**Visit note: contract packer, sorting line**

The customer sorts light goods for other firms on belts that it runs itself, and its own fitters pay for every breakdown with their time. It wants a four-axis delta picking robot that hangs over the belt, picks an item, turns it and sets it down. We expect to build 100 a year.

**The work**
- Cover a circle 800 mm across, through at least 180 mm of height.
- Carry 2 kg, gripper included, at up to 30 m/s². Its centre may lie 50 mm below the tool face and 50 mm off the axis.
- Turn items up to half a turn either way while travelling.
- Return to a place within 1 mm.

**What it meets**
- It bolts under a 300 mm square plate with free air all round, 1,150 mm above the belt: four M10 screws on a 250 mm square, and two 8 mm dowels, at (−125, 105) and (125, −105) from its centre. Once the robot hangs, nothing in it can be reached from above.
- The tool face must come down to 120 mm above the belt.
- All of it, moving or not, stays within a circle of 1,100 mm.
- The frame takes 35 kg.
- Grippers fit ISO 9409-1-31.5-4-M5.
- The cell gives 48 V DC, 3 kW, and a two-channel stop circuit.

**Conditions**
- The hall is dry and dusty. Goods lie open below, so no air may blow down on them.
- Grippers do hit cartons. The shift fitter must get the robot running again without new parts.
- In a stop or a power cut the arms must not fall. After a stop the fitter must be able to lower them.

**Our side**
We are a small machine builder with milling and turning. We can't take on steel moulds for large covers, and a few fitters do all the assembly.

# The design

**Reach and load**

1. **Load.** Lifting 2 kg at 30 m/s² puts 2 × (30 + 9.8) = 80 N on the tool face. With the mass 50 mm off the axis, a sideways start asks the turning axis for 2 × 30 × 0.05 = 3 N·m. Hung 50 mm below the face, it also tilts the platform; what that adds to the cups' load is to be worked out.

2. **Arm and rod lengths.** The shoulder axes lie 150 mm from the centre, the upper arms are 330 mm long and the rods 800 mm. At the lowest point of the far rim, a wrist is 511 mm across and 820 mm down from its shoulder, which is 966 mm. Rods of 600 mm would reach only 930 mm with the arm stretched straight; 800 mm gives 1,130 mm. A 400 mm arm would add reach, but its elbow would swing past the permitted 550 mm radius. With 330 mm it stays at about 500 mm.

**Shoulders that carry the arm without a second bearing**

3. **Motor position.** The heavy drives stay on the base. Each lies along its shoulder axis, and all three point the same way round. Upright motors on right-angle gears lose: motor, brake and encoder are 138 mm long and would fill the 141 mm high housing that the electronics need.

4. **Torque.** The worst pick needs an estimated 55 N·m at one shoulder, and 13 N·m at rest. A 400 W servo gives 1.27 × 25 = 32 N·m before losses, used as 30 N·m. The cycle's average torque, which heats the motor, must still be set against that. The 25:1 planetary reducer allows 64 N·m at peak. Its 3,000 / 25 = 120 rpm, or 720°/s, covers the 600°/s used.

5. **Load path.** The reducer's crossed roller bearing is rated for 70 N·m of tilt against an estimated 30 in a pick and 50 in a stall on a buffer, so the arm bolts straight to its flange. The 38 × 35 mm carbon arm tube sees up to 64,000 / 1,510 = 42 MPa in bending, clear of its screw holes; the stress at these is still to be calculated. The bracket's screw rows are 77 mm apart and pass 64 / 0.077 = 830 N a row into the drive plate.

**Collisions without broken parts**

6. **Open ball cups.** Parallel rod pairs keep the platform level. Closed rod ends would do that too, but would pass a collision on into rods and reducers. Instead, acetal cups sit on twelve 12 mm balls, held by two 38 N springs at each end of a pair. The cup's mouth flares by 10°, so a square rod lets go at about 76 / tan 10° = 430 N, and a fully skewed one at an estimated 330 N. An arm's two rods can thus still put 2 × 430 × 0.33 = 284 N·m on a reducer that allows 64, so its maker must confirm that shock, or a stronger one must go in. The off-centre 2 kg load gives an estimated 205 N.

7. **Yokes.** The springs hook to yokes that pivot on the rods' centre lines. The spring length therefore stays the same as the parallelogram leans.

8. **Light rods.** A 14 × 12 mm carbon rod weighs 48 g; the same tube in aluminium would weigh 83 g.

**Turning the gripper from the base**

9. **Drive.** A motor and its reducer on the platform would add about 0.9 kg and flexing leads over open goods. A 100 W servo with a 5:1 reducer stands in the middle of the base instead. It gives 1.5 N·m rated and 4.5 N·m peak, against 3 N·m for the sideways start, which leaves 1.5 for turning.

10. **Telescope.** Two universal joints and a telescope take the turn down. Across the workspace the joints lie 578 to 875 mm apart; the telescope allows 525 to 923 mm. Its two forks lie in one plane and the platform stays level, so the joints' speed ripple cancels. A ball spline would be stiffer, but on three ground rods a fitter can renew plain bushes: two pins free the slider from its guide rods, and the lower joint's upper pin frees the bar. At peak each guide rod takes 4.5 / 0.038 = 118 N.

**Ends of travel**

11. **Shoulders.** Polyurethane pads stand 1.5° beyond each arm's range. The harder-loaded one bears 64 / 0.040 = 1,600 N on 28 × 12 mm, or 4.8 MPa.

12. **Telescope.** When all three arms move together, the telescope ends first. A cellular bumper cushions the inner end and two 4 mm pads the outer. Within the workspace the slider stays 53 and 48 mm short of these ends.

**A base that opens from the sides and breathes upward**

13. **Plates.** Two 15 mm aluminium plates on three posts carry everything. In steel their 2.6 litres would add about 13 kg and break the 35 kg limit.

14. **Covers.** Housing and motor pods are vacuum formed from flame-retardant ABS, which needs no steel mould. Folded boxes would leave open seams to gather dust above the goods. The housing parts at its widest line, so both shells draw off sideways.

15. **Air.** Two fans blow in through filters that are changed from outside. The air passes the drives, goes down into the pods past the motors, and leaves upward through their lids. The pod floors are closed.

16. **Stop and cables.** Motor brakes hold the arms without power if each holds 13 / 25 = 0.52 N·m, which its order must state. The safety relay first has the drives brake on a ramp, then cuts torque and brake supply. A panel button lifts the brakes while held, as long as the 48 V supply is on. Motor and encoder cables rise from the pods through grommets, and none runs along an arm.

**Making the pieces**

- Plates, brackets, hubs, elbows, yokes and platform: milled 6061, with pockets and bores open to the cutter.
- Posts, pins, collar and spindle: turned.
- Sockets: moulded in glass-filled nylon, since 1,200 a year justify one small mould. A hollow core evens the wall; the cup seat is bored afterwards.
- Covers: formed with 1° of draft, then routed.
- Panel, carriers and pod lids: laser cut and bent 5052.
- Bought: motors, reducers, servo drives, relay, contactor, universal joints, bearings, bushes, ground shafts, carbon tubes, fans.

**Assembly and service**

1. Dowel and screw the three shoulder drives under the drive plate; add buffers, rotary drive and posts.
2. Fit the electronics, close with the top plate, and slide on both shells.
3. Bolt on the bonded arms; pin the telescope and platform to the rotary shaft.
4. Set the sockets on the balls and hook in the springs.
5. Pin each arm at home, store its encoder zero, and fit the pods.

For service the rear cover comes off after three screws and the front shell after two.

**Check against the visit note**

- 800 mm circle, 180 mm height: met, with 200 mm. The arms run from 33° above to 71° below horizontal, within their 35° and 85°.
- Tool face 120 mm above the belt: met, 99 mm.
- 2 kg at 30 m/s²: to be tested. The cups' estimated margin is 1.6 with the load off-centre, before what its hanging below the face adds.
- Half a turn each way: met in range. Turning an off-centre load while travelling is to be tested.
- Return within 1 mm: to be tested. The reducers' 5 arcminutes alone move an elbow by 0.48 mm.
- Mounting plate and gripper face: met, four M10 on 250 mm with both dowels, four M5 on 31.5 mm. Both shells come off with the robot hanging.
- 1,100 mm circle: met, about 1,000 mm.
- 35 kg: 26 kg estimated, to be weighed.
- 48 V, 3 kW: an estimated 56 A at peak and the converter's 120 W are 2.8 kW; to be tested.
- Two-channel stop circuit: both channels reach the safety relay; its function is to be tested.
- No air onto the goods: the outlets point up and the pod floors are closed; leaks at the joints are to be tested.
- Running again without new parts, and arms held and lowered: to be tested, once the reducers' shock limit is known.

Weak spots still open:

- The telescope winds up by an estimated 2° at 1.5 N·m in mid-stroke, and springs back. That is 1.7 mm at 50 mm off the axis, so its settling time needs a sum.
- Its outer pads are thin, so at speed that end relies on the controller. Thicker ones must be sized, also for a platform that drops off its rods.
- At its upper buffer an elbow rises about 13 mm above the mounting face, so the air beside the plate must stay free.
- The ball cups and the telescope's bushes have no seals, so their life in dust is to be tested.
- No hose or lead to the gripper is provided; the customer must be asked what its grippers need.

design.py (build123d, millimetres) builds the pieces and their assembly, and ends with product, the parts list, where each made piece names the folder of its shop programs. Its other words: bodies: what moves as one, the first standing still; joins: how the copies of a body hold; joints: a tree, each at 0 in the pose drawn; stops: copies that meet at the end of a range; loops: pins that close a linkage; couples: gears, screws, belts and cables; springs: their two ends; cables: drawn only; order: each copy with the way it comes from, and how far; show: about six seconds of the product at work; stands: false if it is held, hung or bolted down; mounted: what a wall, door or bench holds; bends: pressed aside as the other moves; yearly: how many are made in a year; spec: the ratings, loads, sizes and flows of such a product; drives: what moves each axis; tools: tool points with their payload. Part 1 of 3:

FILE: design.py
"""Four-axis delta picking robot, 800 mm working diameter, 2 kg payload."""

import functools
import math
from types import SimpleNamespace as Sizes

from build123d import *


def sind(angle):
    return math.sin(math.radians(angle))


def cosd(angle):
    return math.cos(math.radians(angle))


def tand(angle):
    return math.tan(math.radians(angle))


def polar(radius, angle):
    return radius * cosd(angle), radius * sind(angle)


def turn(point, angle):
    """A point turned about z."""
    x, y = point[:2]
    return (x * cosd(angle) - y * sind(angle), x * sind(angle) + y * cosd(angle), *point[2:])


def thrice(points):
    """The points of the first sector, in all three."""
    return [turn(p, a) for a in SECTORS for p in points]


# Skeleton. Heights on the base are from the plane of the shoulder axes; the first arm points to -y.
SECTORS = (0, 120, 240)
SHOULDER_R = 150
ARM_L, ARM_DROP = 330, 13  # the ball line: along the arm tube, and below it
ARM_UP = 19  # the tube's angle at home
ARM_ABOVE, ARM_BELOW = 35, 85  # range of the ball line from the horizontal
ROD_L, ROD_GAP = 800, 80
PLATFORM_R = 39
WORK_R, WORK_TOP, WORK_H = 400, -620, 200  # the cylinder that the controller keeps the platform in
TOP_CROSS_Z, LOW_CROSS_UP = 4, 46  # the universal joints: from the shoulders, and above the platform's balls
SPIN_AT = 8  # axis 4 stands turned by this
ELBOW_R = SHOULDER_R + ARM_L * cosd(ARM_UP) + ARM_DROP * sind(ARM_UP)
ELBOW_Z = ARM_L * sind(ARM_UP) - ARM_DROP * cosd(ARM_UP)
HOME = ARM_UP - math.degrees(math.atan(ARM_DROP / ARM_L))
ROD_LEAN = math.degrees(math.asin((ELBOW_R - PLATFORM_R) / ROD_L))
PLATFORM_Z = ELBOW_Z - ROD_L * cosd(ROD_LEAN)

# Threads and screws
PITCH = {2: 0.4, 3: 0.5, 4: 0.7, 5: 0.8, 6: 1, 8: 1.25, 10: 1.5}
CLEAR = {2: 2.4, 3: 3.4, 4: 4.5, 5: 5.5, 6: 6.6, 8: 9, 10: 11}
CORE = {2: 1.6, 3: 2.5, 4: 3.3, 5: 4.2, 6: 5, 8: 6.8, 10: 8.5}
RUN_OUT = 3  # pitches that a blind hole is drilled past its thread
CSK = 2.24  # ISO 10642 head, in diameters
LEAD = 0.5  # lead-in chamfers
EDGE_BREAK = 0.3  # on cut edges that a hand meets
SLIP = 0.02  # what a located shaft is under its hole
BOND = 0.1  # room for glue, on the diameter
UNIT_PLAY = 0.06  # between the fixed and the turning parts of a bought unit

# Plates and posts
PLATE_T, PLATE_Z = 15, 41
FLOOR_Z = PLATE_Z + PLATE_T
TOP_W, TOP_CORNER = 290, 10
CEILING_PITCH = 250  # four M10 in the corners; nothing is serviced through this face
CEILING_HOLES = [(x * CEILING_PITCH / 2, y * CEILING_PITCH / 2) for x in (-1, 1) for y in (-1, 1)]
CEILING_DOWELS, CEILING_DOWEL_D = [(-125, 105), (125, -105)], 8
POST_AT, POST_D, POST_SEAT, POST_THREAD = (122, -21), 25, 2, 22
HANGER_THREAD = 9  # blind M4 for what hangs under the top plate
WING_IN, WING_OUT, WING_R = 21, 151, 200
WING_CORNER, WING_ROOT, LIP_T, REBATE = 2, 7, 3, 3.8
CENTRE_BORE = 52
CABLE_AT, CABLE_HOLE, GROMMET_SQUEEZE = (64, -67), 22, 0.5
CABLE_WAYS = {"motor": (-2, -4, 7), "encoder": (-2, 4.5, 5), "shunt": (5.5, -1, 6)}  # x, y and diameter in a grommet
AIR_WAYS, AIR_CORNER = [(43, -67, 14, 26), (88, -67, 18, 26)], 5.5  # x, y, width and length: from the housing down into a pod

# Housing
HOUSING_H, WALL, RIM_GAP = 140.5, 3, 0.5
TOP_Z = FLOOR_Z + HOUSING_H + RIM_GAP
DRAFT = 1  # of the formed covers, from their rims
LONG_FACE, SHORT_FACE, HOUSING_CORNER = 120, 140, 25
NOTCH_X, NOTCH_R, NOTCH_H, NOTCH_ROUND, NOTCH_ROOF, NOTCH_EDGE = 38, 86, 37, 9, 6, 6
FOOT_ROUND, FOOT_W, ROUTED_CORNER, LUG_W, INSERT_HOLE = 5, 5.5, 6.5, 13, 4
LUG_AT, LUG_ANGLES = (128, 23), (-30, 210)  # out toward a short face and along it: each is screwed from below, between a post and a pod
LUGS = [turn(LUG_AT, a) for a in LUG_ANGLES]
# The housing parts where it is widest. With the robot hanging, the rear cover comes off backward after three screws, and the front shell forward after two.
SEAM_Y, SEAM_GAP = (LONG_FACE - SHORT_FACE) / (2 * sind(30)), 0.5
COVER_TABS = [(SECTORS[1], -51), (SECTORS[2], 60)]  # wall, and place along it
BADGE_W, BADGE_H, BADGE_T, BADGE_CORNER, BADGE_Z = 88, 44, 1.5, 4, 99
BADGE_WINDOW, LAMP_BOARD, LAMP_PITCH, LAMP_BOSS = (72, 30, 4), (98, 26), 88, 6
BREATHER_AT, BREATHER_D = (-12, 38), 2.5  # from the badge
RELEASE_AT, RELEASE_D, RELEASE_TRAVEL = (-22, -22), 16, 2.5  # the button that lifts the brakes, on the connector panel
RELEASE_HEAD, RELEASE_BUTTON, RELEASE_THREAD, RELEASE_DEPTH, RELEASE_TAB = (18, 2), 12, 15, 26, 7
PANEL_W, PANEL_H, PANEL_T, PANEL_Z, PANEL_WINDOW = 82, 90, 3, 89, (70, 85, 4)  # it hangs from the top plate, and the rear cover lies on its margin
PANEL_NECK, PANEL_FOOT, PANEL_HOLES, PANEL_TONGUE, PANEL_NUT = 56, 24, [(-20, 17), (20, 17)], 20, (0, -56)
FAN_X, FAN_Z, FAN_W, FAN_T, FAN_PITCH, FAN_DUCT, FAN_HUB = 34, 76, 60, 25, 50, 57, 31  # two, which blow inward through filters and keep housing and pods under pressure
FILTER_WALL, GUARD_T, GUARD_SUNK, MAT_T, FILTER_BARB, FILTER_PLAY = 1.5, 4, 2, 5, 0.5, 0.1  # the mat is changed from outside
CUSHION = 1  # rubber between the wall and a fan
SLOT_W, GRILLE_PITCH, GRILLE_LENGTHS = 5.5, 7, (26, 43, 52, 56, 56, 52, 43, 26)  # in a filter's guard and lid
PORTS = {"power": (12, -22, 32), "stop": (12, 9, 16), "io": (-14, 9, 16), "ethernet": (12, 32, 16), "usb": (-14, 32, 16)}  # x, y, hole

# Pods, from the shoulder axis
POD_END, POD_BOTTOM = 306, -39
POD_OUTER = SHOULDER_R - WING_R
POD_TIP, POD_KNEE = 54, (145, 100)  # the inner wall: y at the tip, and its bend
POD_BILGE, POD_INNER_BILGE, POD_NOSE, POD_BEND = 34, 24, 16, 60
POD_SLANT = math.degrees(math.atan((POD_KNEE[1] - POD_TIP) / (POD_END - POD_KNEE[0])))
POD_PLAY = 0.3
POD_ROOM = WALL + POD_PLAY  # from a pod's outside to what lies in it
POD_SCREW_Z, LID_SCREW_Z, LID_SCREW_X = 28, 46, (172, 270)
FLOOR_SCREW_Y = 50
VENTS, VENT_SIZE = [(286, 2), (294, 2)], (78, 5)  # in the lid: the air leaves upward when it has passed the motor, and the floor over the goods is shut
LID_T, LID_DEPTH, LID_FLANGE, LID_RELIEF, CLINCH_HOLE = 1.5, 17, 118, 4, 5.4
TAB_W, TAB_T, TAB_FOOT, TAB_LEG, TAB_HOLES = 30, 2.5, 20, 20, [(-5, 14), (5, 14)]
TAB_AT = (132, POD_OUTER + POD_ROOM + PLATE_T * tand(DRAFT))

# Shoulder bracket and drive, from the shoulder axis
BRACKET_X, BRACKET_T, BRACKET_END = 22, 14, 96
BRACKET_BOTTOM = POD_BOTTOM + WALL  # the pod's floor is screwed against it
CHEEK_W, CHEEK_H, CHEEK_Y = 13, 30, 38.5
BRACKET_SCREWS = [(x, y) for x in (46, 86) for y in (-CHEEK_Y, CHEEK_Y)]
BRACKET_DOWELS, DOWEL_D, DOWEL_DEPTH = [(66, -CHEEK_Y), (66, CHEEK_Y)], 5, 10.5
DOWEL_SLOT = 7  # in the drive plate the inner dowel sits in a hole and places the bracket; the outer one sits in a slot along their line and squares it
GEAR_X = BRACKET_X + BRACKET_T
# The arm is bolted to the reducer's output flange, 31 from the middle of its crossed roller bearing (30 x 55 x 10, 8.4 kN). The worst pick tilts it with 30 N m, which is 1.8 kN
# to that bearing, and a stall on a buffer with 50 N m, which is 4 kN.
ARM_GEAR = Sizes(ratio=25, size=60, barrel=56, length=86, pilot=60, pilot_h=BRACKET_T, foot=(62, 10), circle=72, screw=5, journal=30, bearing=(55, 10), seal=5, room=50, collar=36, clamp=(11, 5, 72))
OUTPUT_D, OUTPUT_RECESS, OUTPUT_CIRCLE, OUTPUT_THREAD, OUTPUT_PIN_DEPTH = 40, (20, 4), 31.5, 9, 6  # ISO 9409-1-31.5-7-M5
ARM_MOTOR = Sizes(size=60, flange=8, length=82, pilot=50, pilot_h=3, circle=70, screw=4, shaft=14, shaft_l=28, rotor=30, brake=32, encoder=24, plug=14)
SPIN_GEAR = Sizes(ratio=5, size=42, barrel=46, length=68, pilot=26, pilot_h=2, circle=34, screw=4, shaft=12, shaft_l=27, journal=15, shoulder=3, bearing=(28, 7), room=34, collar=24, clamp=(7, 3.5, 57))
SPIN_MOTOR = Sizes(size=40, flange=6, length=58, pilot=30, pilot_h=2.5, circle=46, screw=3, shaft=8, shaft_l=20, rotor=18, brake=0, encoder=22, plug=10)
GAUGE_R, GAUGE_ANGLE, GAUGE_D, GAUGE_DEPTH = 39, -9, 5, 8  # a pin through the hub's tail into the bracket holds the arm at home while its encoder's zero is stored
BUFFER_W, BUFFER_L, BUFFER_T, BUFFER_ALONG, OVERRUN = 28, 12, 8, 46, 1.5  # a pad gives 4 and takes the arm's 4.4 J at full speed
BLOCK_TOP, BLOCK_BACK, BLOCK_HEEL, BLOCK_RELIEF, BLOCK_SCREWS = FLOOR_Z - 0.5, 23, 42, 4.2, [(-9, 49.5), (18, 49.5)]  # the housing slides off over it
TOP_STOP, LOW_STOP = ARM_UP - HOME + ARM_ABOVE + OVERRUN, ARM_UP - HOME - ARM_BELOW - OVERRUN  # the tube's angles at the buffers

# Upper arm
TUBE_D, TUBE_BORE = 38, 35
HUB_R, HUB_STUB, HUB_BLEND = 28, 38, 7
HUB_SPIGOT, ELBOW_SPIGOT, SPIGOT_BORE, TUBE_SCREW = 40, 16, 28, 8
SPIGOT_R = (TUBE_BORE - BOND) / 2
HUB_RECESS, HUB_GRIP, CAP_BORE = 2, 17, 9.5  # seven M5 hold 130 N m by friction
DIAMOND_SHANK, DIAMOND_HEAD, DIAMOND_LAND, DIAMOND_PRESS, DIAMOND_PLAY = 7, 5, 1, 0.02, 0.02  # the recess centres the hub. A diamond pin, pressed into the hub, only clocks it, and has 0.05 of radial room each way in the flange
PRY_W, PRY_DEPTH, PRY_R, PRY_ANGLE = 6, 5, 26, -135  # a slot to lever the hub off its flange
TAIL_R, TAIL_ANGLE, TAIL_BLEND = 46, -26, 6.5  # the hub's tail meets the lower buffer
ELBOW_T, ELBOW_FLOOR = 12, 7
TUBE_L = ARM_L - ELBOW_T / 2 - HUB_STUB
PIN_D, PIN_L, PIN_PLAY = 9, 60, 0.03  # play for retaining compound
PIN_SEAT, PIN_LAND = 0.6, 0.4  # a cone on the pin seats in the hole's countersink, and centres the pair of balls
BALL_D, BALL_PLAY, NECK_D, NECK_FLATS, STUD_THREAD = 12, 0.04, 7, (6, 0.8, 3.8), 9

# Forearms
ROD_D, ROD_BORE, ROD_START = 14, 12, 23
SOCKET_D, SOCKET_L, SOCKET_RIM, SOCKET_SLOPE, SOCKET_BOSS = 19, 47, 1, (12, 21), 10
CUP_D, CUP_PRESS, CUP_SHOULDER, CUP_DEPTH, CUP_HOLE = 15, 0.08, (14.4, 2.8), 7, 5
CUP_FLARE = 10  # with the rods skewed 29.5 degrees, 330 N along a rod cams the cup off, friction not counted; rated picks give 150 N, and 205 N with the load 50 off the axis
CORE_D, CORE_TOP, CORE_DRAFT, SOCKET_WALL = (12.6, 12.2), 9, 0.5, 2.2
PIVOT_AT, PIVOT_D, PIVOT_PLAY = 30, 6, 0.04
JOURNAL_D, JOURNAL_L, JOURNAL_THREAD, JOURNAL_HEAD = 4, 5, 5, (8, 1.2, 2)  # a yoke swings on two hardened shoulder screws; head, height, key
EYE_BORE, EYE_BUSH_L, EYE_FLANGE, EYE_FLOAT = 5.5, 4, (9.5, 0.75), 0.15  # dry-running plastic bushes, at 2.3 MPa and 2 mm/s; their flanges lie against the socket
YOKE_SPAN, YOKE_EYE, YOKE_WAIST, YOKE_BLEND, YOKE_CHEEK, YOKE_WEB, YOKE_CORNER = 22, 9, 5, 3.5, 3, (14, 16), 2.2
YOKE_GAP = 2 * (SOCKET_BOSS + EYE_FLOAT + EYE_FLANGE[1])
YOKE_W = YOKE_GAP + 2 * YOKE_CHEEK
PIVOT_L, YOKE_PIN_L = 2 * (SOCKET_BOSS + 2 * EYE_FLOAT + EYE_BUSH_L - JOURNAL_L), YOKE_W + 0.2
HOOK_ROOT, HOOK_GROOVE = 5.2, 1.5
SPRING_D, SPRING_WIRE, SPRING_Y, SPRING_COILS, SPRING_FREE = 8, 1.2, 5, 16, 32  # 38 N each as fitted
SPRING_L = ROD_GAP - 2 * YOKE_SPAN + HOOK_ROOT + SPRING_WIRE

# Rotary drive and telescope
ADAPTOR_D, ADAPTOR_T, ADAPTOR_BORE, ADAPTOR_CIRCLE, ADAPTOR_FLOOR = 76, 5, 44, 64, 6
JOINT_D, JOINT_L, JOINT_THROAT, JOINT_BORE, JOINT_PIN_AT = 26, 28, 14, 12, 21
PRONG_W, PRONG_GAP, TRUNNION_D, JOINT_PIN_D, JOINT_PIN_L = 12, 17, 6, 3, 24
SPIN_GEAR_Z = TOP_CROSS_Z + JOINT_THROAT + SPIN_GEAR.shaft_l
SPIN_TURN = -30  # the rotary motor's leads leave between two drives
GUIDE_D, GUIDE_L, GUIDE_Y, BAR_D, BAR_L, SHAFT_PLAY = 8, 468, 19, 10, 467, 0.03  # two guide rods hang from the upper joint, and the bar between them stands on the lower
BUSH_WALL, BUSH_L = 1, 12
HEAD_T = 16
BUMPER, BUMPER_SUNK = (24, 14, 21), 8  # cellular polyurethane over the slider: it gives 13 and takes 4.5 J, the loaded arms at 1.1 m/s, with less than the reducer's 1 kN
SLIDER_W, SLIDER_T, SLIDER_L, SLIDER_PIN_L, LOBE_D = 19, 18, 34, 18, 14
FOOT_T, FOOT_BOSS, FOOT_BLEND = 16, 23, 3.2
COLLAR_D, COLLAR_L, COLLAR_FLANGE, COLLAR_SCREWS, COLLAR_THREAD = 14, 17, 2, [(-9.5, 0), (9.5, 0)], 6
PAD_T, PAD_BORE = 4, 8.5  # two under the slider: the platform sinks on them at 0.1 m/s with the brakes lifted
FOOT_PIN_L = LOBE_D  # two steel spring pins, 6.3 kN each, hold the foot block. With all of axis 4's peak torque in the rods, a shear plane bears 280 N of its 3160
HEAD_Z = TOP_CROSS_Z - JOINT_L - HEAD_T
FOOT_Z = TOP_CROSS_Z - JOINT_L - GUIDE_L
LOW_CROSS_Z = PLATFORM_Z + LOW_CROSS_UP
BAR_FOOT = LOW_CROSS_Z + JOINT_THROAT
SLIDER_Z = BAR_FOOT + BAR_L - SLIDER_L
SLIDE_IN = HEAD_Z - SLIDER_Z - SLIDER_L  # 53 to spare at the workspace's top
SLIDE_OUT = SLIDER_Z - PAD_T - FOOT_Z - FOOT_T  # 48 to spare at the workspace's far rim

# Platform, from the plane of its balls
PLATFORM_T, LOBE_W, LOBE_BLEND, LOBE_CHAMFER = 12, 38, 8, 2
BOSS_D, BOSS_Z = 34, (-PLATFORM_T / 2, 16)
BEARING_D, BEARING_BORE, BEARING_W, BEARING_SHOULDER, BEARING_PRESS = 24, 12, 6, 21, 0.01  # two 6901 in N6 seats, one on each side of a shoulder
BEARING_Z = (BOSS_Z[0], BOSS_Z[1] - BEARING_W)
SPINDLE_COLLAR, SPINDLE_DRAW, SPINDLE_THREAD, SPACER_SHORT = 15.5, 0.3, 13, 0.02  # the flange's screw draws the inner rings onto their short spacer, and so preloads them
SQUARE_W, SQUARE_CORNER, SQUARE_DEPTH, SQUARE_PLAY = 9.5, 2.2, 4.6, 0.1  # it clocks the flange and backs up the grip of its screw
FLANGE_D, FLANGE_T, FLANGE_Z, FLANGE_CIRCLE, FLANGE_RECESS, FLANGE_PIN = 40, 11, -8, 31.5, (20, 4), 5  # ISO 9409-1-31.5-4-M5

# Electrics, in a sector's own coordinates. The first two sectors each have a drive on the floor, a drive under the top plate and an upright carrier between them;
# the third is the power bay. Every unit faces a wall that comes off
DRIVE_AT, DRIVE_BASE, DRIVE_CASE, DRIVE_HOLES = (-17, -77), (96, 64, 4), (76, 64, 32), [(-43, 0), (43, -25)]
UPPER_DRIVES = [(-12, -70), (14, -70)]
PLUG_ROW, PLUG_Z = (10, 38, 14), 23
CARRIER_Y, CARRIER_T, CARRIER_H, CARRIER_Z = -39, 3, 107, 72  # its back, thickness and height, and the middle of what it carries
BOARD_SIZE, BOARD_T, BOARD_LIFT = (96, 68), 1.6, 8
BOARD_HOLES = [(x, y) for x in (-43, 43) for y in (-29, 29)]
BOARD_PLUGS = {"stop": (-33, 28), "drive 3": (-21, 28), "drive 2": (-7, 28), "drive 4": (7, 28), "drive 1": (21, 28), "supply": (31, 28),
               "io": (-29, -28), "lamps": (16, -28), "fan": (26, -28), "usb": (41, -17), "ethernet": (41, -2)}
LAMP_PLUG = (36.5, 0)
FUSE_BOX, FUSE_X, FUSE_SUNK = (120, 68, 38), 11, 30  # over its lid
RELAY_AT, RELAY, RELAY_STEP = (-2, -57), (99, 22.5, 114.5), (12, 18)  # a DIN rail case with three tiers of terminals at each end
RAIL, RAIL_WEB, RAIL_T, RAIL_BARB, RAIL_SCREWS, RAIL_STOP = (35, 34, 7.5), 27, 1, 0.8, [(0, -10), (0, 10)], (44, 5.5, 28)  # EN 60715 top hat
CONTACTOR_AT, CONTACTOR, CONTACTOR_EARS, CONTACTOR_FOOT, CONTACTOR_STUD = (-38, -90), (40, 58), [(-23, 0), (23, 0)], (10, 4), (9, 12)  # a sealed can; its studs' place and height
PRECHARGE, PRECHARGE_LUG = (48, 10, 10), (10, 13, 0.8)  # it lies across the contactor's studs, and keeps the drives' capacitors charged in a stop
CONVERTER_AT, CONVERTER, CONVERTER_EARS = (-14, -91), (74, 40, 32), 42
MODULE_FOOT, SHUNT_L, SHUNT_EARS = 3, 46, 28
SHUNT_AT, SHUNT_SIZE = (126, -88), (30, 20)  # under the drive plate, which cools it; width, height
EARTH_AT = (-14, 98)  # masked from the powder


# Sketches and holes that several pieces use
def section(points):
    """A half section for a revolve about z, from (radius, z)."""
    return Face(Wire.make_polygon([(r, 0, z) for r, z in points]))


def ring(outer, inner, z0, z1):
    return section([(inner / 2, z0), (outer / 2, z0), (outer / 2, z1), (inner / 2, z1)])


def hole(points):
    """What a tool takes out below z = 0, from (diameter, depth)."""
    return Solid.revolve(section([(0, 0), *((d / 2, -z) for d, z in points), *([(0, -points[-1][1])] if points[-1][0] else [])]), 360, Axis.Z)


def plain(d, depth):
    return hole([(d, 0), (d, depth)])


def seat(d, depth, lead=LEAD):
    return hole([(d + 2 * lead, 0), (d, lead), (d, depth)])


def reamed(d, depth):
    pilot = d - 0.2
    return hole([(d + 0.6, 0), (d, 0.3), (d, depth), (pilot, depth), (pilot, depth + 1), (0, depth + 1 + 0.3 * pilot)])


def tapped(m, depth):
    floor = depth + RUN_OUT * PITCH[m]
    return hole([(m, 0), (m, depth), (CORE[m], depth), (CORE[m], floor), (0, floor + 0.3 * CORE[m])])


def countersunk(m, depth, sunk=0):
    mouth = CSK * m + 2 * sunk
    return hole([(mouth, 0), (CLEAR[m], (mouth - CLEAR[m]) / 2), (CLEAR[m], depth)])


def counterbored(m, d, sunk, depth):
    return hole([(d, 0), (d, sunk), (CLEAR[m], sunk), (CLEAR[m], depth)])


def facing(point, way):
    """The place at a point whose z is the way."""
    return Plane(point, z_dir=way).location


def cut(tool, *places):
    with Locations(*places):
        add(tool, mode=Mode.SUBTRACT)


def at_height(points, z):
    return [(x, y, z) for x, y in points]


def from_below(points, z):
    return [facing((x, y, z), (0, 0, -1)) for x, y in points]


def bolt_circle(diameter, count=4, start=45):
    return [polar(diameter / 2, start + 360 / count * k) for k in range(count)]


def in_sector(points):
    """From the shoulder axis to the sector."""
    return [(x, y - SHOULDER_R) for x, y in points]


def offset_by(points, origin):
    return [(x + origin[0], y + origin[1]) for x, y in points]


# Base
def hanging(sector, x, face):
    """The heel of an angle under the top plate, whose leg lies against the inside of a wall."""
    return Rot(0, 0, sector) * Pos(x, WALL - face - RIM_GAP * tand(DRAFT), TOP_Z)


def holes_of(place, points):
    return [tuple((place * Pos(*p)).position)[:2] for p in points]


def ears(reach):
    return [(0, -reach), (0, reach)]


FLIP = Rot(180, 0, 0)
LOWER_DRIVE_PLACES = [Rot(0, 0, a) * Pos(*DRIVE_AT, FLOOR_Z + CARRIER_T) for a in SECTORS[:2]]
UPPER_DRIVE_PLACES = [Rot(0, 0, a) * Pos(*at, TOP_Z) * Rot(0, 180, 0) for a, at in zip(SECTORS, UPPER_DRIVES)]
CONVERTER_PLACE = Rot(0, 0, SECTORS[2]) * Pos(*CONVERTER_AT, TOP_Z) * Rot(0, 0, 90) * FLIP
RAIL_PLACE, CONTACTOR_PLACE = (Rot(0, 0, SECTORS[2]) * Pos(*at, FLOOR_Z) for at in (RELAY_AT, CONTACTOR_AT))
COVER_TAB_PLACES, PANEL_PLACE = [hanging(a, x, LONG_FACE) for a, x in COVER_TABS], hanging(180, 0, SHORT_FACE)
HANGERS = [p for places, holes in ((UPPER_DRIVE_PLACES, DRIVE_HOLES), (COVER_TAB_PLACES, TAB_HOLES), ([PANEL_PLACE], PANEL_HOLES), ([CONVERTER_PLACE], ears(CONVERTER_EARS)))
           for place in places for p in holes_of(place, holes)]


def make_top_plate():
    with BuildPart() as plate:
        with BuildSketch():
            RectangleRounded(TOP_W, TOP_W, TOP_CORNER)
        extrude(amount=PLATE_T)
        chamfer(plate.edges().filter_by(Axis.Z, reverse=True), LEAD)
        cut(countersunk(10, PLATE_T), *at_height(thrice([POST_AT]), PLATE_T))
        cut(seat(POST_D, POST_SEAT), *from_below(thrice([POST_AT]), 0))
        cut(seat(10, PLATE_T), *at_height(CEILING_HOLES, PLATE_T), *from_below(CEILING_HOLES, 0))
        cut(reamed(CEILING_DOWEL_D, DOWEL_DEPTH), *at_height(CEILING_DOWELS, PLATE_T))
        cut(tapped(4, HANGER_THREAD) + seat(4, 1, EDGE_BREAK), *from_below(HANGERS, 0))
    return plate.part


POST_L = TOP_Z - FLOOR_Z + 2 * POST_SEAT


def make_post():
    r = (POST_D - 2 * SLIP) / 2
    with BuildPart() as post:
        revolve(section([(0, 0), (r - LEAD, 0), (r, LEAD), (r, POST_L - LEAD), (r - LEAD, POST_L), (0, POST_L)]))
        cut(tapped(10, POST_THREAD), (0, 0, POST_L), *from_below([(0, 0)], 0))
    return post.part


def pinwheel():
    """The drive plate's outline: three wings, whose edges run on into the housing's long faces."""
    knee = ((LONG_FACE - WING_OUT * cosd(30)) / sind(30))
    with BuildSketch() as outline:
        Polygon(*thrice([(WING_IN, -LONG_FACE), (WING_IN, -WING_R), (WING_OUT, -WING_R), (WING_OUT, knee)]), align=None)
        for corner, radius in (((WING_IN, -LONG_FACE), WING_ROOT), ((WING_IN, -WING_R), WING_CORNER), ((WING_OUT, -WING_R), WING_CORNER), ((WING_OUT, knee), WING_ROOT)):
            fillet([outline.vertices().sort_by_distance((*p, 0))[0] for p in thrice([corner])], radius)
    return outline.sketch


TAB_SCREWS = in_sector(offset_by(TAB_HOLES, TAB_AT))
PLATE_M4 = [*thrice(TAB_SCREWS), EARTH_AT, *holes_of(RAIL_PLACE, RAIL_SCREWS), *holes_of(CONTACTOR_PLACE, CONTACTOR_EARS), *[p for place in LOWER_DRIVE_PLACES for p in holes_of(place, DRIVE_HOLES)]]
ADAPTOR_SCREWS = bolt_circle(ADAPTOR_CIRCLE, 3, 90)
OUTER_DOWEL, INNER_DOWEL = in_sector(BRACKET_DOWELS)
SHUNT_SCREWS, SHUNT_THREAD = [turn(p, SECTORS[2]) for p in offset_by(ears(SHUNT_EARS), SHUNT_AT)], 7
BLOCK_HOLES, BLOCK_THREAD = [Rot(0, 0, a) * facing((WING_IN, y - SHOULDER_R, z - PLATE_Z), (-1, 0, 0)) for a in SECTORS for y, z in BLOCK_SCREWS], 17


def air_ways():
    with BuildSketch() as ways:
        for x, y, width, length in AIR_WAYS:
            with Locations(*[Rot(0, 0, a) * Pos(x, y) for a in SECTORS]):
                RectangleRounded(width, length, AIR_CORNER)
    return ways.sketch


def dowel_slots():
    with BuildSketch() as slots:
        with Locations(*[Rot(0, 0, a) * Pos(*OUTER_DOWEL) for a in SECTORS]):
            SlotOverall(DOWEL_SLOT, DOWEL_D + SLIP, rotation=90)
    return slots.sketch


def rebate_section():
    """The room for a pod's wall under a wing's lip, with both edges broken."""
    lip, wall, height = -WING_R, REBATE - WING_R, PLATE_T - LIP_T
    with BuildSketch() as rebate:
        Polygon((lip - 1, 0), (wall + EDGE_BREAK, 0), (wall, EDGE_BREAK), (wall, height), (lip + EDGE_BREAK, height), (lip - 1, height + EDGE_BREAK + 1), align=None)
    return Plane.YZ.offset(WING_IN - 1) * rebate.sketch


def make_drive_plate():
    with BuildPart() as plate:
        extrude(pinwheel(), amount=PLATE_T)
        chamfer(plate.edges().filter_by(Axis.Z, reverse=True), LEAD)
        for a in SECTORS:
            extrude(Rot(0, 0, a) * rebate_section(), amount=WING_OUT - WING_IN + 2, dir=turn((1, 0, 0), a), mode=Mode.SUBTRACT)
        extrude(dowel_slots(), amount=DOWEL_DEPTH, mode=Mode.SUBTRACT)
        chamfer([e for mouth in plate.faces().sort_by(Axis.Z)[0].inner_wires() for e in mouth.edges()], EDGE_BREAK)
        cut(seat(CENTRE_BORE, PLATE_T), (0, 0, PLATE_T))
        cut(seat(POST_D, POST_SEAT), *at_height(thrice([POST_AT]), PLATE_T))
        cut(plain(CLEAR[10], PLATE_T), *at_height(thrice([POST_AT]), PLATE_T))
        cut(seat(CABLE_HOLE, PLATE_T), *at_height(thrice([CABLE_AT]), PLATE_T))
        cut(countersunk(6, PLATE_T), *at_height(thrice(in_sector(BRACKET_SCREWS)), PLATE_T))
        cut(reamed(DOWEL_D, DOWEL_DEPTH), *from_below(thrice([INNER_DOWEL]), 0))
        cut(plain(CLEAR[3], PLATE_T), *at_height(LUGS, PLATE_T))
        cut(plain(4, PLATE_T), *at_height(PLATE_M4, PLATE_T))
        cut(plain(5, PLATE_T), *at_height(ADAPTOR_SCREWS, PLATE_T))
        cut(tapped(3, SHUNT_THREAD), *from_below(SHUNT_SCREWS, 0))
        cut(tapped(6, BLOCK_THREAD), *BLOCK_HOLES)
        extrude(air_ways(), amount=PLATE_T, mode=Mode.SUBTRACT)
    return plate.part


def formed_wall(rim, heading, down):
    """A place on a formed wall, so far down from a point of its rim: z faces out and y up."""
    return Plane(Pos(*rim) * Rot(0, 0, heading + 90) * Rot(90 + DRAFT, 0, 0) * Pos(0, -down, 0))


def housing_plan(inset):
    long, short = LONG_FACE - inset, SHORT_FACE - inset
    half = (short - long * sind(30)) / cosd(30)
    with BuildSketch() as plan:
        Polygon(*thrice([(-half, -long), (half, -long)]), align=None)
        fillet(plan.vertices(), HOUSING_CORNER - inset)
    return plan.sketch


def notch_plan(inset):
    with BuildSketch() as plan:
        with Locations((NOTCH_X - inset, inset - NOTCH_R)):
            RectangleRounded(LONG_FACE, LONG_FACE, NOTCH_ROUND + inset, align=(Align.MIN, Align.MAX))
    return plan.sketch


@functools.cache
def housing_body(inset, untrimmed=0):
    """The housing's outside, or with an inset the room in it."""
    with BuildPart() as notch:
        extrude(notch_plan(inset), amount=NOTCH_H + inset, taper=DRAFT)
        fillet(notch.edges().group_by(Axis.Z)[-1], NOTCH_ROOF + inset)
    with BuildPart() as body:
        extrude(Pos(0, 0, HOUSING_H + untrimmed) * housing_plan(inset - untrimmed * tand(DRAFT)), amount=inset - HOUSING_H - untrimmed, taper=DRAFT)
        cut(notch.part, *[Rot(0, 0, a) for a in SECTORS])
        fillet([e for e in body.edges(Select.NEW) if e.center().Z > inset + 1], NOTCH_EDGE - inset)
        fillet(body.edges().group_by(Axis.Z)[0], FOOT_ROUND - inset)
    return body.part


def floor_opening():
    """What is routed out of the formed floor: it leaves a narrow foot and two lugs."""
    with BuildSketch() as opening:
        add(housing_plan(FOOT_W + HOUSING_H * tand(DRAFT)))
        with PolarLocations(0, 3):
            add(notch_plan(FOOT_W), mode=Mode.SUBTRACT)
        with Locations(*[Rot(0, 0, a) * Pos(*LUG_AT) * Pos(LUG_W / 2, 0) for a in LUG_ANGLES]):
            SlotCenterToCenter(LUG_W, LUG_W, mode=Mode.SUBTRACT)
        offset(amount=-ROUTED_CORNER)
        offset(amount=ROUTED_CORNER)
    return opening.sketch


def long_wall(sector, x, z):
    return formed_wall(turn((x, -LONG_FACE, HOUSING_H), sector), sector - 90, HOUSING_H - z)


LAMP_SCREWS = [(-LAMP_PITCH / 2, 0), (LAMP_PITCH / 2, 0)]
FAN_SCREWS = [(x, y) for x in (-FAN_PITCH / 2, FAN_PITCH / 2) for y in (-FAN_PITCH / 2, FAN_PITCH / 2)]
FRONT_WALL = long_wall(SECTORS[0], 0, BADGE_Z)
FAN_WALLS = [long_wall(SECTORS[1], x, FAN_Z) for x in (-FAN_X, FAN_X)]
REAR_WALL = formed_wall((0, SHORT_FACE, HOUSING_H), 90, HOUSING_H - PANEL_Z)
TAB_NUT = formed_wall((0, 0, 0), -90, PLATE_Z - POD_SCREW_Z).location
PANEL_DOWN = TOP_Z - FLOOR_Z - PANEL_Z
PANEL_FACE = formed_wall((0, 0, 0), -90, PANEL_DOWN)
COVER_NUTS = [*[place * TAB_NUT for place in COVER_TAB_PLACES], PANEL_PLACE * PANEL_FACE.location * Pos(*PANEL_NUT)]
COVER_SCREWS = [Pos(0, 0, -FLOOR_Z) * nut * Pos(0, 0, WALL) for nut in COVER_NUTS]


def housing_half(side):
    """The formed tub, cut at the seam: -1 gives what lies before it, and 1 what lies behind."""
    with BuildPart() as half:
        add(housing_body(0))
        add(housing_body(WALL), mode=Mode.SUBTRACT)
        extrude(floor_opening(), amount=WALL, mode=Mode.SUBTRACT)
        split(bisect_by=Plane((0, SEAM_Y + side * SEAM_GAP / 2, 0), z_dir=(0, side, 0)))
    return half.part


def make_housing():
    with BuildPart() as housing:
        add(housing_half(-1))
        cut(plain(INSERT_HOLE, WALL), *at_height(LUGS, WALL))
        with BuildSketch(FRONT_WALL):
            RectangleRounded(*BADGE_WINDOW)
            with Locations(BREATHER_AT):
                Circle(BREATHER_D / 2)
        extrude(amount=-WALL, mode=Mode.SUBTRACT)
    return housing.part


def make_rear_cover():
    with BuildPart() as cover:
        add(housing_half(1))
        with BuildSketch(REAR_WALL):
            RectangleRounded(*PANEL_WINDOW)
        extrude(amount=-WALL, mode=Mode.SUBTRACT)
        with BuildSketch(*FAN_WALLS):  # air comes in here, passes the drives and goes down into the pods
            Circle(FAN_DUCT / 2)
            with Locations(*FAN_SCREWS):
                Circle(CLEAR[3] / 2)
        extrude(amount=-WALL, mode=Mode.SUBTRACT)
        cut(plain(CLEAR[4], WALL + 1), *[place * Pos(0, 0, 0.5) for place in COVER_SCREWS])
    return cover.part


def make_badge():
    with BuildPart() as badge:
        with BuildSketch():
            RectangleRounded(BADGE_W, BADGE_H, BADGE_CORNER)
        extrude(amount=BADGE_T)
    return badge.part


def inner_wall(x, inset=0):
    """Where the rim of the pod's slanted wall is at x."""
    return POD_TIP + (POD_END - x) * tand(POD_SLANT) - inset / cosd(POD_SLANT)


def pod_plan(inset):
    x1, knee = POD_END - inset, (POD_KNEE[0] - inset * tand(POD_SLANT / 2), POD_KNEE[1] - inset)
    with BuildSketch() as plan:
        Polygon((inset, POD_OUTER + inset), (x1, POD_OUTER + inset), (x1, inner_wall(x1, inset)), knee, (inset, knee[1]), align=None)
        fillet(plan.vertices().sort_by_distance((*knee, 0))[0], POD_BEND - inset)
    return plan.sketch


@functools.cache
def pod_body(inset, untrimmed=0):
    """The pod's outside as it is formed, shut at both ends; or with an inset the room in it."""
    with BuildPart() as body:
        extrude(Pos(0, 0, FLOOR_Z + untrimmed) * pod_plan(inset - untrimmed * tand(DRAFT)), amount=POD_BOTTOM + inset - FLOOR_Z - untrimmed, taper=DRAFT)
        for side, radius in ((-1, POD_BILGE), (1, POD_INNER_BILGE)):
            fillet([e for e in body.edges().group_by(Axis.Z)[0] if WING_IN < e.center().X < POD_END - POD_NOSE and side * e.center().Y > -POD_OUTER - 2 * WALL], radius - inset)
        for end in (0, -1):
            fillet([e for e in body.faces().sort_by(Axis.X)[end].edges() if e.center().Z < FLOOR_Z - 1], POD_NOSE - inset)
    return body.part


def on_outer_wall(x, z):
    return formed_wall((x, POD_OUTER, FLOOR_Z), -90, FLOOR_Z - z).location


def lid_screws(inset=0):
    inner = [formed_wall((x, inner_wall(x), FLOOR_Z), 90 - POD_SLANT, FLOOR_Z - LID_SCREW_Z).location for x in LID_SCREW_X]
    return [place * Pos(0, 0, -inset) for place in (*[on_outer_wall(x, LID_SCREW_Z) for x in LID_SCREW_X], *inner)]


POD_SCREW_X = BRACKET_X + BRACKET_T / 2
POD_SCREWS = [on_outer_wall(POD_SCREW_X, POD_SCREW_Z), on_outer_wall(TAB_AT[0], POD_SCREW_Z), facing((POD_SCREW_X, FLOOR_SCREW_Y, POD_BOTTOM), (0, 0, -1))]
POD_STEP = WING_OUT + POD_PLAY


def make_pod():
    """Formed over a raised tool, so that the inside, where lid, tab and bracket fit, is the exact side."""
    with BuildPart() as pod:
        add(pod_body(0))
        add(pod_body(WALL), mode=Mode.SUBTRACT)
        split(bisect_by=Plane.YZ.offset(WING_IN))  # the bracket closes this end
        with Locations((POD_STEP, 0, PLATE_Z - POD_PLAY)):  # room for the drive plate
            Box(POD_STEP, WING_R, 2 * PLATE_T, align=(Align.MAX, Align.MIN, Align.MIN), mode=Mode.SUBTRACT)
        with Locations((POD_STEP, 0, FLOOR_Z - LIP_T - POD_PLAY)):  # and for its lip
            Box(POD_STEP, WING_R, PLATE_T, align=(Align.MAX, Align.MAX, Align.MIN), mode=Mode.SUBTRACT)
        cut(plain(CLEAR[4], WALL), *POD_SCREWS, *lid_screws())
    return pod.part


def angle_section(foot, leg, t, lean=0):
    """A sheet angle with its heel at the origin, bent at one thickness; the leg leans toward the foot."""
    throat, tip = (t / tand(45 - lean / 2), t), polar(leg, 90 - lean)
    with BuildSketch() as angle:
        Polygon((0, 0), (foot, 0), (foot, t), throat, offset_by([tip], polar(t, -lean))[0], tip, align=None)
        fillet(angle.vertices().sort_by_distance((*throat, 0))[0], t)
        fillet(angle.vertices().sort_by_distance((0, 0, 0))[0], 2 * t)
    return angle.sketch


HANGING = Plane((0, 0, 0), (0, 1, 0), (-1, 0, 0))  # an angle's foot along y, its leg down
LID_MIDDLE = sum(LID_SCREW_X) / 2
LID_FLANGES = [Pos(LID_MIDDLE, POD_OUTER + POD_ROOM), Pos(LID_MIDDLE, inner_wall(LID_MIDDLE)) * Rot(0, 0, 180 - POD_SLANT) * Pos(0, POD_ROOM)]


def lid_outline():
    """The lid without its flanges and their reliefs."""
    inset = POD_ROOM + POD_PLAY
    with BuildSketch() as outline:
        add(pod_plan(inset))
        fillet([v for v in outline.vertices() if v.X > LID_MIDDLE], POD_NOSE - inset)
        split(bisect_by=Plane.YZ.offset(POD_STEP))
        with Locations(*LID_FLANGES):
            Rectangle(LID_FLANGE + 2 * LID_T, 2 * LID_RELIEF, mode=Mode.SUBTRACT)
        with Locations(*VENTS):
            SlotOverall(*VENT_SIZE, rotation=90, mode=Mode.SUBTRACT)
    return outline.sketch


def make_pod_lid():
    with BuildPart() as lid:
        extrude(Pos(0, 0, FLOOR_Z) * lid_outline(), amount=LID_T, dir=(0, 0, -1))
        for place in LID_FLANGES:
            extrude(Pos(0, 0, FLOOR_Z) * place * (HANGING * angle_section(LID_RELIEF, LID_DEPTH, LID_T, DRAFT)), amount=LID_FLANGE / 2, both=True)
        cut(plain(CLINCH_HOLE, LID_T), *lid_screws(POD_ROOM))
    return lid.part


def make_cover_tab():
    with BuildPart() as tab:
        extrude(HANGING * angle_section(TAB_FOOT, TAB_LEG, TAB_T, DRAFT), amount=TAB_W / 2, both=True)
        cut(plain(CLEAR[4], TAB_T), *at_height(TAB_HOLES, 0))
        cut(plain(CLINCH_HOLE, TAB_T), TAB_NUT)
    return tab.part


def on_arm(angle, along, above):
    """Where a point of the arm is (y, z) with the tube at that angle."""
    return above * sind(angle) - along * cosd(angle), above * cosd(angle) + along * sind(angle)


BLOCK_X = -BUFFER_W / 2
BUFFERS = [Rot(-TOP_STOP, 0, 0) * Pos(0, -BUFFER_ALONG, TUBE_D / 2), Rot(-LOW_STOP, 0, 0) * Pos((TUBE_D - BUFFER_W) / 2, TAIL_R - BUFFER_L / 2, 0)]


def block_outline():
    """A wedge above the hub: the arm meets the buffer on its front, and the hub's tail the one on its back."""
    outer, inner = (on_arm(TOP_STOP, BUFFER_ALONG + s * (BUFFER_L / 2 + 1), TUBE_D / 2 + BUFFER_T) for s in (1, -1))
    nose, relief = on_arm(LOW_STOP, BUFFER_L - TAIL_R + 1.5, BUFFER_T), on_arm(LOW_STOP, -TAIL_R - BUFFER_L / 2, BUFFER_T)
    with BuildSketch() as outline:
        Polygon(nose, relief, (BLOCK_BACK, BLOCK_HEEL), (BLOCK_BACK, BLOCK_TOP), (outer[0], BLOCK_TOP), outer, inner, align=None)
        for corner, radius in ((relief, BLOCK_RELIEF), (inner, BLOCK_RELIEF), (nose, 0.6)):
            fillet(outline.vertices().sort_by_distance((*corner, 0))[0], radius)
    return outline.sketch


def make_buffer_block():
    with BuildPart() as block:
        extrude(Plane.YZ.offset(BLOCK_X) * block_outline(), amount=WING_IN - BLOCK_X, dir=(1, 0, 0))
        cut(plain(CLEAR[6], WING_IN - BLOCK_X), *[facing((BLOCK_X, y, z), (-1, 0, 0)) for y, z in BLOCK_SCREWS])
    return block.part


GAUGE_AT = polar(GAUGE_R, GAUGE_ANGLE - ARM_UP)
GEAR_SUNK = 5.5


def bracket_outline():
    """It fills the pod's open end, clear of the formed corners."""
    outer, inner = POD_OUTER + POD_ROOM, POD_KNEE[1] - POD_ROOM - POD_PLAY
    corners = [(y + side * (FLOOR_Z - z) * tand(DRAFT), z) for y, side, z in ((outer, 1, BRACKET_BOTTOM), (inner, -1, BRACKET_BOTTOM), (inner, -1, PLATE_Z), (outer, 1, PLATE_Z))]
    with BuildSketch() as outline:
        Polygon(*corners, align=None)
        for corner, radius in zip(corners, (POD_BILGE, POD_INNER_BILGE)):
            fillet(outline.vertices().sort_by_distance((*corner, 0))[0], radius)
    return outline.sketch


def make_reducer_bracket():
    front = lambda points: [facing((BRACKET_X, y, z), (-1, 0, 0)) for y, z in points]
    with BuildPart() as bracket:
        extrude(Plane.YZ.offset(BRACKET_X) * bracket_outline(), amount=BRACKET_T)
        with BuildSketch(Plane.YZ.offset(GEAR_X)):
            with Locations(*[(y, PLATE_Z - CHEEK_H / 2) for y in (-CHEEK_Y, CHEEK_Y)]):
                Rectangle(CHEEK_W, CHEEK_H)
        extrude(amount=BRACKET_END - GEAR_X)
        cut(seat(ARM_GEAR.pilot, BRACKET_T), facing((GEAR_X, 0, 0), (1, 0, 0)))
        cut(counterbored(5, CAP_BORE, GEAR_SUNK, BRACKET_T), *front(bolt_circle(ARM_GEAR.circle)))
        cut(reamed(GAUGE_D, GAUGE_DEPTH), *front([GAUGE_AT]))
        cut(tapped(6, 14), *at_height(BRACKET_SCREWS, PLATE_Z))
        cut(reamed(DOWEL_D, DOWEL_DEPTH), *at_height(BRACKET_DOWELS, PLATE_Z))
        cut(tapped(4, POD_ROOM + 8), *POD_SCREWS[::2])
    return bracket.part


SPIN_SCREWS = bolt_circle(SPIN_GEAR.circle, start=45 + SPIN_TURN)


def make_rotary_adaptor():
    top, bottom, body = FLOOR_Z + ADAPTOR_T, SPIN_GEAR_Z - ADAPTOR_FLOOR, (CENTRE_BORE - 2 * SLIP) / 2
    with BuildPart() as adaptor:
        revolve(section([(SPIN_GEAR.pilot / 2, bottom), (body - 1, bottom), (body, bottom + 1), (body, FLOOR_Z), (ADAPTOR_D / 2, FLOOR_Z), (ADAPTOR_D / 2, top - LEAD), (ADAPTOR_D / 2 - LEAD, top),
                         (ADAPTOR_BORE / 2 + LEAD, top), (ADAPTOR_BORE / 2, top - LEAD), (ADAPTOR_BORE / 2, SPIN_GEAR_Z), (SPIN_GEAR.pilot / 2, SPIN_GEAR_Z)]))
        cut(plain(CLEAR[5], ADAPTOR_T), *at_height(ADAPTOR_SCREWS, top))
        cut(plain(CLEAR[4], ADAPTOR_FLOOR), *from_below(SPIN_SCREWS, bottom))
    return adaptor.part


CARRIER_FOOT = CARRIER_Y - DRIVE_AT[1] + DRIVE_BASE[1] / 2
CARRIER_HOLES = offset_by(DRIVE_HOLES, (0, DRIVE_AT[1] - CARRIER_Y))

CARRIER_FACE = Plane.XZ.offset(CARRIER_T).location * Pos(0, CARRIER_Z)


def make_carrier():
    """An upright for the motion board or the fuse block; its foot lies under a drive, and points to -y."""
    with BuildPart() as carrier:
        extrude(Plane((0, 0, 0), (0, -1, 0), (-1, 0, 0)) * angle_section(CARRIER_FOOT, CARRIER_H, CARRIER_T), amount=DRIVE_BASE[0] / 2, both=True)
        cut(plain(CLEAR[4], CARRIER_T), *at_height(CARRIER_HOLES, CARRIER_T))
        cut(plain(3, CARRIER_T), *[CARRIER_FACE * Pos(*p) for p in BOARD_HOLES])
    return carrier.part


def panel_outline():
    """The connector panel's face, without the neck that it hangs by."""
    with BuildSketch() as outline:
        RectangleRounded(PANEL_W, PANEL_H, 4)
        with Locations((PANEL_NUT[0], PANEL_NUT[1] + PANEL_TONGUE / 2)):
            SlotCenterToCenter(PANEL_TONGUE, PANEL_TONGUE, rotation=90)
        with Locations(PANEL_NUT):
            Circle(CLINCH_HOLE / 2, mode=Mode.SUBTRACT)
        for x, y, d in (*PORTS.values(), (*RELEASE_AT, RELEASE_D)):
            with Locations((x, y)):
                Circle(d / 2 + 0.1, mode=Mode.SUBTRACT)
    return outline.sketch


def make_connector_panel():
    with BuildPart() as panel:
        extrude(HANGING * angle_section(PANEL_FOOT, PANEL_DOWN - PANEL_H / 2 + 1, PANEL_T, DRAFT), amount=PANEL_NECK / 2, both=True)
        extrude(PANEL_FACE * panel_outline(), amount=-PANEL_T)
        cut(plain(CLEAR[4], PANEL_T), *at_height(PANEL_HOLES, 0))
    return panel.part


def bare_board(size, holes):
    with BuildPart() as board:
        with BuildSketch():
            Rectangle(*size)
            with Locations(*holes):
                Circle(1.6, mode=Mode.SUBTRACT)
        extrude(amount=BOARD_T)
    return board.part


def make_motion_board():
    return bare_board(BOARD_SIZE, BOARD_HOLES)


def make_lamp_board():
    return bare_board(LAMP_BOARD, LAMP_SCREWS)


# Upper arm: x is the shoulder axis, and the arm points to -y
def hub_outline():
    with BuildSketch() as outline:
        Circle(HUB_R)
        Rectangle(HUB_STUB, TUBE_D, align=(Align.MAX, Align.CENTER))
        fillet([v for v in outline.vertices() if -HUB_STUB + 1 < v.X < 0], HUB_BLEND)
    return outline.sketch


def tail_outline():
    """The hub's outline with its tail."""
    tip, root = polar(TAIL_R, TAIL_ANGLE), polar(HUB_R, TAIL_ANGLE)
    with BuildSketch() as outline:
        with BuildLine():
            Polyline((TAIL_R, 0), (0, 0), tip)
            RadiusArc(tip, (TAIL_R, 0), -TAIL_R)
        make_face()
        add(hub_outline())
        fillet([outline.vertices().sort_by_distance((*p, 0))[0] for p in ((HUB_R, 0), root)], TAIL_BLEND)
    return outline.sketch


def spigot(z0, length):
    """The section of what goes into the arm tube."""
    return section([(0, z0), (SPIGOT_R, z0), (SPIGOT_R, z0 + length - LEAD), (SPIGOT_R - LEAD, z0 + length), (0, z0 + length)])


def round_tube(radius, z):
    """Four places round the tube's axis, facing out."""
    return [facing((*polar(radius, a), z), (*polar(1, a), 0)) * Rot(0, 0, 45) for a in (0, 90, 180, 270)]


ALONG_ARM = Rot(90, 0, 0)  # z along the arm, y up
HUB_FACE = TUBE_D / 2 - HUB_RECESS  # where it lies on the reducer's flange
HUB_DOWEL, *HUB_SCREWS = bolt_circle(OUTPUT_CIRCLE, 8, -90)  # y, z


def make_hub():
    half = TUBE_D / 2
    with BuildPart() as hub:
        extrude(Plane.YZ * hub_outline(), amount=half, both=True)
        with BuildSketch(mode=Mode.PRIVATE) as bevel:  # round the free side
            Polygon((-half, half), (HUB_R - 2 * half + 1, HUB_R + 1), (-half, HUB_R + 1), align=None)
        for lie in (90, -90):
            extrude(Rot(lie, 0, 0) * bevel.sketch, amount=HUB_STUB, dir=(0, -1, 0), mode=Mode.SUBTRACT)
        revolve(Rot(-90, 0, 0) * bevel.sketch, Axis.X, 180, mode=Mode.SUBTRACT)
        extrude(Plane.YZ.offset(half) * tail_outline(), amount=BUFFER_W, dir=(-1, 0, 0))
        revolve(ALONG_ARM * spigot(HUB_STUB, HUB_SPIGOT), Axis.Y)
        cut(plain(SPIGOT_BORE, HUB_SPIGOT), ALONG_ARM * Pos(0, 0, HUB_STUB + HUB_SPIGOT))
        cut(seat(3, 5), *[ALONG_ARM * p for p in round_tube(SPIGOT_R, HUB_STUB + TUBE_SCREW)])
        cut(seat(OUTPUT_D, HUB_RECESS), facing((half, 0, 0), (1, 0, 0)))
        cut(counterbored(5, CAP_BORE, half + HUB_FACE - HUB_GRIP, TUBE_D), *[facing((-half, y, z), (-1, 0, 0)) for y, z in HUB_SCREWS])
        cut(reamed(DOWEL_D, DIAMOND_SHANK), facing((HUB_FACE, *HUB_DOWEL), (1, 0, 0)))
        cut(seat(GAUGE_D, TUBE_D, 0.3), facing((half, *polar(GAUGE_R, GAUGE_ANGLE)), (1, 0, 0)))
        with BuildSketch(Plane.YZ.offset(half)):
            with PolarLocations(PRY_R + PRY_W, 1, PRY_ANGLE):
                SlotCenterToCenter(2 * PRY_W, PRY_W)
        extrude(amount=-PRY_DEPTH, mode=Mode.SUBTRACT)
    return hub.part


def make_arm_tube():
    with BuildPart() as tube:
        revolve(ring(TUBE_D, TUBE_BORE, 0, TUBE_L))
        for z in (TUBE_SCREW, TUBE_L - TUBE_SCREW):  # the screws' cones clock the hub and the elbow to the tube
            cut(countersunk(3, 4, 1), *round_tube(TUBE_D / 2 + 1, z))
    return tube.part


def elbow_outline():
    with BuildSketch() as outline:
        Circle(TUBE_D / 2)
        Rectangle(TUBE_D, TUBE_D / 2, align=(Align.CENTER, Align.MAX))
    return outline.sketch


def elbow_window():
    with BuildSketch() as window:
        Circle(SPIGOT_BORE / 2)
        with Locations((0, -ELBOW_FLOOR)):
            Rectangle(TUBE_D, TUBE_D, align=(Align.CENTER, Align.MAX), mode=Mode.SUBTRACT)
        fillet(window.vertices().group_by(Axis.Y)[0], 3.2)
    return window.sketch


ELBOW_PIN = facing((-TUBE_D / 2, -ARM_DROP, ELBOW_T / 2), (-1, 0, 0))


def make_elbow():
    """z runs from its outer face into the tube, y is up."""
    with BuildPart() as elbow:
        extrude(elbow_outline(), amount=ELBOW_T)
        revolve(spigot(ELBOW_T, ELBOW_SPIGOT))
        extrude(elbow_window(), amount=ELBOW_T + ELBOW_SPIGOT, mode=Mode.SUBTRACT)
        cut(seat(3, SPIGOT_R - 1), *round_tube(SPIGOT_R, ELBOW_T + TUBE_SCREW))
        cut(seat(PIN_D, TUBE_D, PIN_SEAT), ELBOW_PIN)
    return elbow.part


def make_cross_pin():
    """The cone lies toward +z; the elbow and the platform's lobes are equally wide."""
    r, half, cone = (PIN_D - PIN_PLAY) / 2, PIN_L / 2, PIN_D / 2 + PIN_SEAT
    with BuildPart() as pin:
        revolve(section([(0, -half), (r - LEAD, -half), (r, LEAD - half), (r, LOBE_W / 2 - cone + r), (cone, LOBE_W / 2), (cone, LOBE_W / 2 + PIN_LAND), (r, LOBE_W / 2 + PIN_LAND),
                         (r, half - LEAD), (r - LEAD, half), (0, half)]))
        cut(tapped(5, STUD_THREAD + 2), (0, 0, half), *from_below([(0, 0)], -half))
    return pin.part


STUD_REACH = (ROD_GAP - PIN_L) / 2
STUD_RELIEF = (3.8, 1.6)


def make_ball_stud():
    """The ball's centre is the origin."""
    r, neck, relief = (BALL_D - BALL_PLAY) / 2, NECK_D / 2, STUD_RELIEF[0] / 2
    root, tip = -math.sqrt(r * r - neck * neck), -STUD_REACH - STUD_THREAD
    with BuildPart() as stud:
        with BuildSketch(Plane.XZ):
            with BuildLine():
                Polyline((0, r), (0, tip), (1.9, tip), (2.5, tip + 0.6), (2.5, -STUD_REACH - STUD_RELIEF[1]), (relief, -STUD_REACH - STUD_RELIEF[1]), (relief, -STUD_REACH), (neck, -STUD_REACH), (neck, root))
                ThreePointArc((neck, root), (r, 0), (0, r))
            make_face()
        revolve()
        flats, z0, z1 = NECK_FLATS
        with Locations(*[(s * (flats / 2 + 1), 0, (z0 + z1) / 2 - STUD_REACH) for s in (-1, 1)]):  # for the spanner
            Box(2, NECK_D, z1 - z0, mode=Mode.SUBTRACT)
    return stud.part


# Forearm: the ball's centre is the origin, the cup opens to +x and the rod leaves to -z
def dome(diameter, rim):
    """The section of half a ball below z = 0, with a straight rim above it."""
    r = diameter / 2
    with BuildSketch() as half:
        with BuildLine():
            Polyline((r, 0), (r, rim), (0, rim), (0, -r))
            RadiusArc((0, -r), (r, 0), -r)
        make_face()
    return Plane.XZ * half.sketch.face()


Z_TO_X = Rot(0, 90, 0)


def socket_core():
    """The rod's seat, and the hollow above it that keeps the wall even."""
    seat_r, taper = (ROD_D + BOND) / 2, (SOCKET_L - ROD_START) * tand(CORE_DRAFT)
    with BuildPart() as core:
        revolve(section([(0, -SOCKET_L), (seat_r + taper + 0.3, -SOCKET_L), (seat_r + taper, 0.3 - SOCKET_L), (seat_r, -ROD_START), (CORE_D[0] / 2, -ROD_START), (CORE_D[1] / 2, -CORE_TOP), (0, -CORE_TOP)]))
        split(bisect_by=Plane((SOCKET_RIM, 0, -SOCKET_SLOPE[0]), z_dir=(-1, 0, -1)).offset(SOCKET_WALL))
    return core.part


def cup_section(d):
    """A short seat with a shoulder, and a cone behind it."""
    root, z = CUP_SHOULDER[0] / 2, -CUP_SHOULDER[1]
    return section([(0, SOCKET_RIM), (d / 2, SOCKET_RIM), (d / 2, z), *[(root, z)] * (d / 2 > root), (root - CUP_DEPTH - z, -CUP_DEPTH), (0, -CUP_DEPTH)])


def make_socket(machined=True):
    r = SOCKET_D / 2
    with BuildPart() as socket:
        revolve(Rot(180, 0, 0) * dome(SOCKET_D, SOCKET_L))
        chamfer(socket.edges().sort_by(Axis.Z)[0], LEAD)
        with BuildSketch(Plane.XZ):
            Polygon((SOCKET_RIM, -SOCKET_SLOPE[0]), (r + 0.5, -SOCKET_SLOPE[1]), (r + 0.5, SOCKET_D), (SOCKET_RIM, SOCKET_D), align=None)
        extrude(amount=SOCKET_D, both=True, mode=Mode.SUBTRACT)
        with BuildSketch(Plane.XZ):
            with Locations((0, -PIVOT_AT)):
                Circle(YOKE_EYE / 2)
        extrude(amount=SOCKET_BOSS, both=True)
        revolve(Z_TO_X * cup_section(CUP_D if machined else CUP_SHOULDER[0]), Axis.X, mode=Mode.SUBTRACT)
        add(socket_core(), mode=Mode.SUBTRACT)
        if machined:
            across(PIVOT_D, -PIVOT_AT, SOCKET_BOSS)
    return socket.part


CUP_TOUCH, CUP_MOUTH = polar(BALL_D / 2, -CUP_FLARE), BALL_D / 2 / cosd(CUP_FLARE) + SOCKET_RIM * tand(CUP_FLARE)


def make_cup():
    with BuildPart() as cup:
        revolve(cup_section(CUP_D + CUP_PRESS))
        with BuildSketch(Plane.XZ):
            with BuildLine():
                Polyline(CUP_TOUCH, (CUP_MOUTH, SOCKET_RIM), (0, SOCKET_RIM), (0, -BALL_D / 2))
                RadiusArc((0, -BALL_D / 2), CUP_TOUCH, -BALL_D / 2)
            make_face()
        revolve(mode=Mode.SUBTRACT)
        cut(plain(CUP_HOLE, CUP_DEPTH), (0, 0, 0))  # holds grease, and takes a puller
    return cup.part


def make_rod():
    with BuildPart() as rod:
        revolve(ring(ROD_D, ROD_BORE, ROD_START - ROD_L, -ROD_START))
        cut(plain(PIVOT_D, ROD_D), *[facing((0, ROD_D / 2, z), (0, 1, 0)) for z in (-PIVOT_AT, PIVOT_AT - ROD_L)])
    return rod.part


def tapped_pin(length, m, depth):
    r, half = (PIVOT_D - PIVOT_PLAY) / 2, length / 2
    with BuildPart() as pin:
        revolve(section([(0, -half), (r - 0.3, -half), (r, 0.3 - half), (r, half - 0.3), (r - 0.3, half), (0, half)]))
        cut(tapped(m, depth), (0, 0, half), *from_below([(0, 0)], -half))
    return pin.part


def make_pivot_pin():
    """Bonded through socket and rod; the two shoulder screws seat on its ends"""
    return tapped_pin(PIVOT_L, 3, JOURNAL_THREAD + 1)


def make_yoke_pin():
    """The grooves take the springs' hooks."""
    with BuildPart() as pin:
        add(tapped_pin(YOKE_PIN_L, 4, 8))
        for z in (-SPRING_Y, SPRING_Y):
            revolve(ring(PIVOT_D, HOOK_ROOT, z - HOOK_GROOVE / 2, z + HOOK_GROOVE / 2), mode=Mode.SUBTRACT)
    return pin.part


def yoke_outline():
    with BuildSketch() as outline:
        with Locations((0, 0), (YOKE_SPAN, 0)):
            Circle(YOKE_EYE / 2)
        Rectangle(YOKE_SPAN, YOKE_WAIST, align=(Align.MIN, Align.CENTER))
        fillet([v for v in outline.vertices() if abs(abs(v.Y) - YOKE_WAIST / 2) < 0.01], YOKE_BLEND)
    return outline.sketch
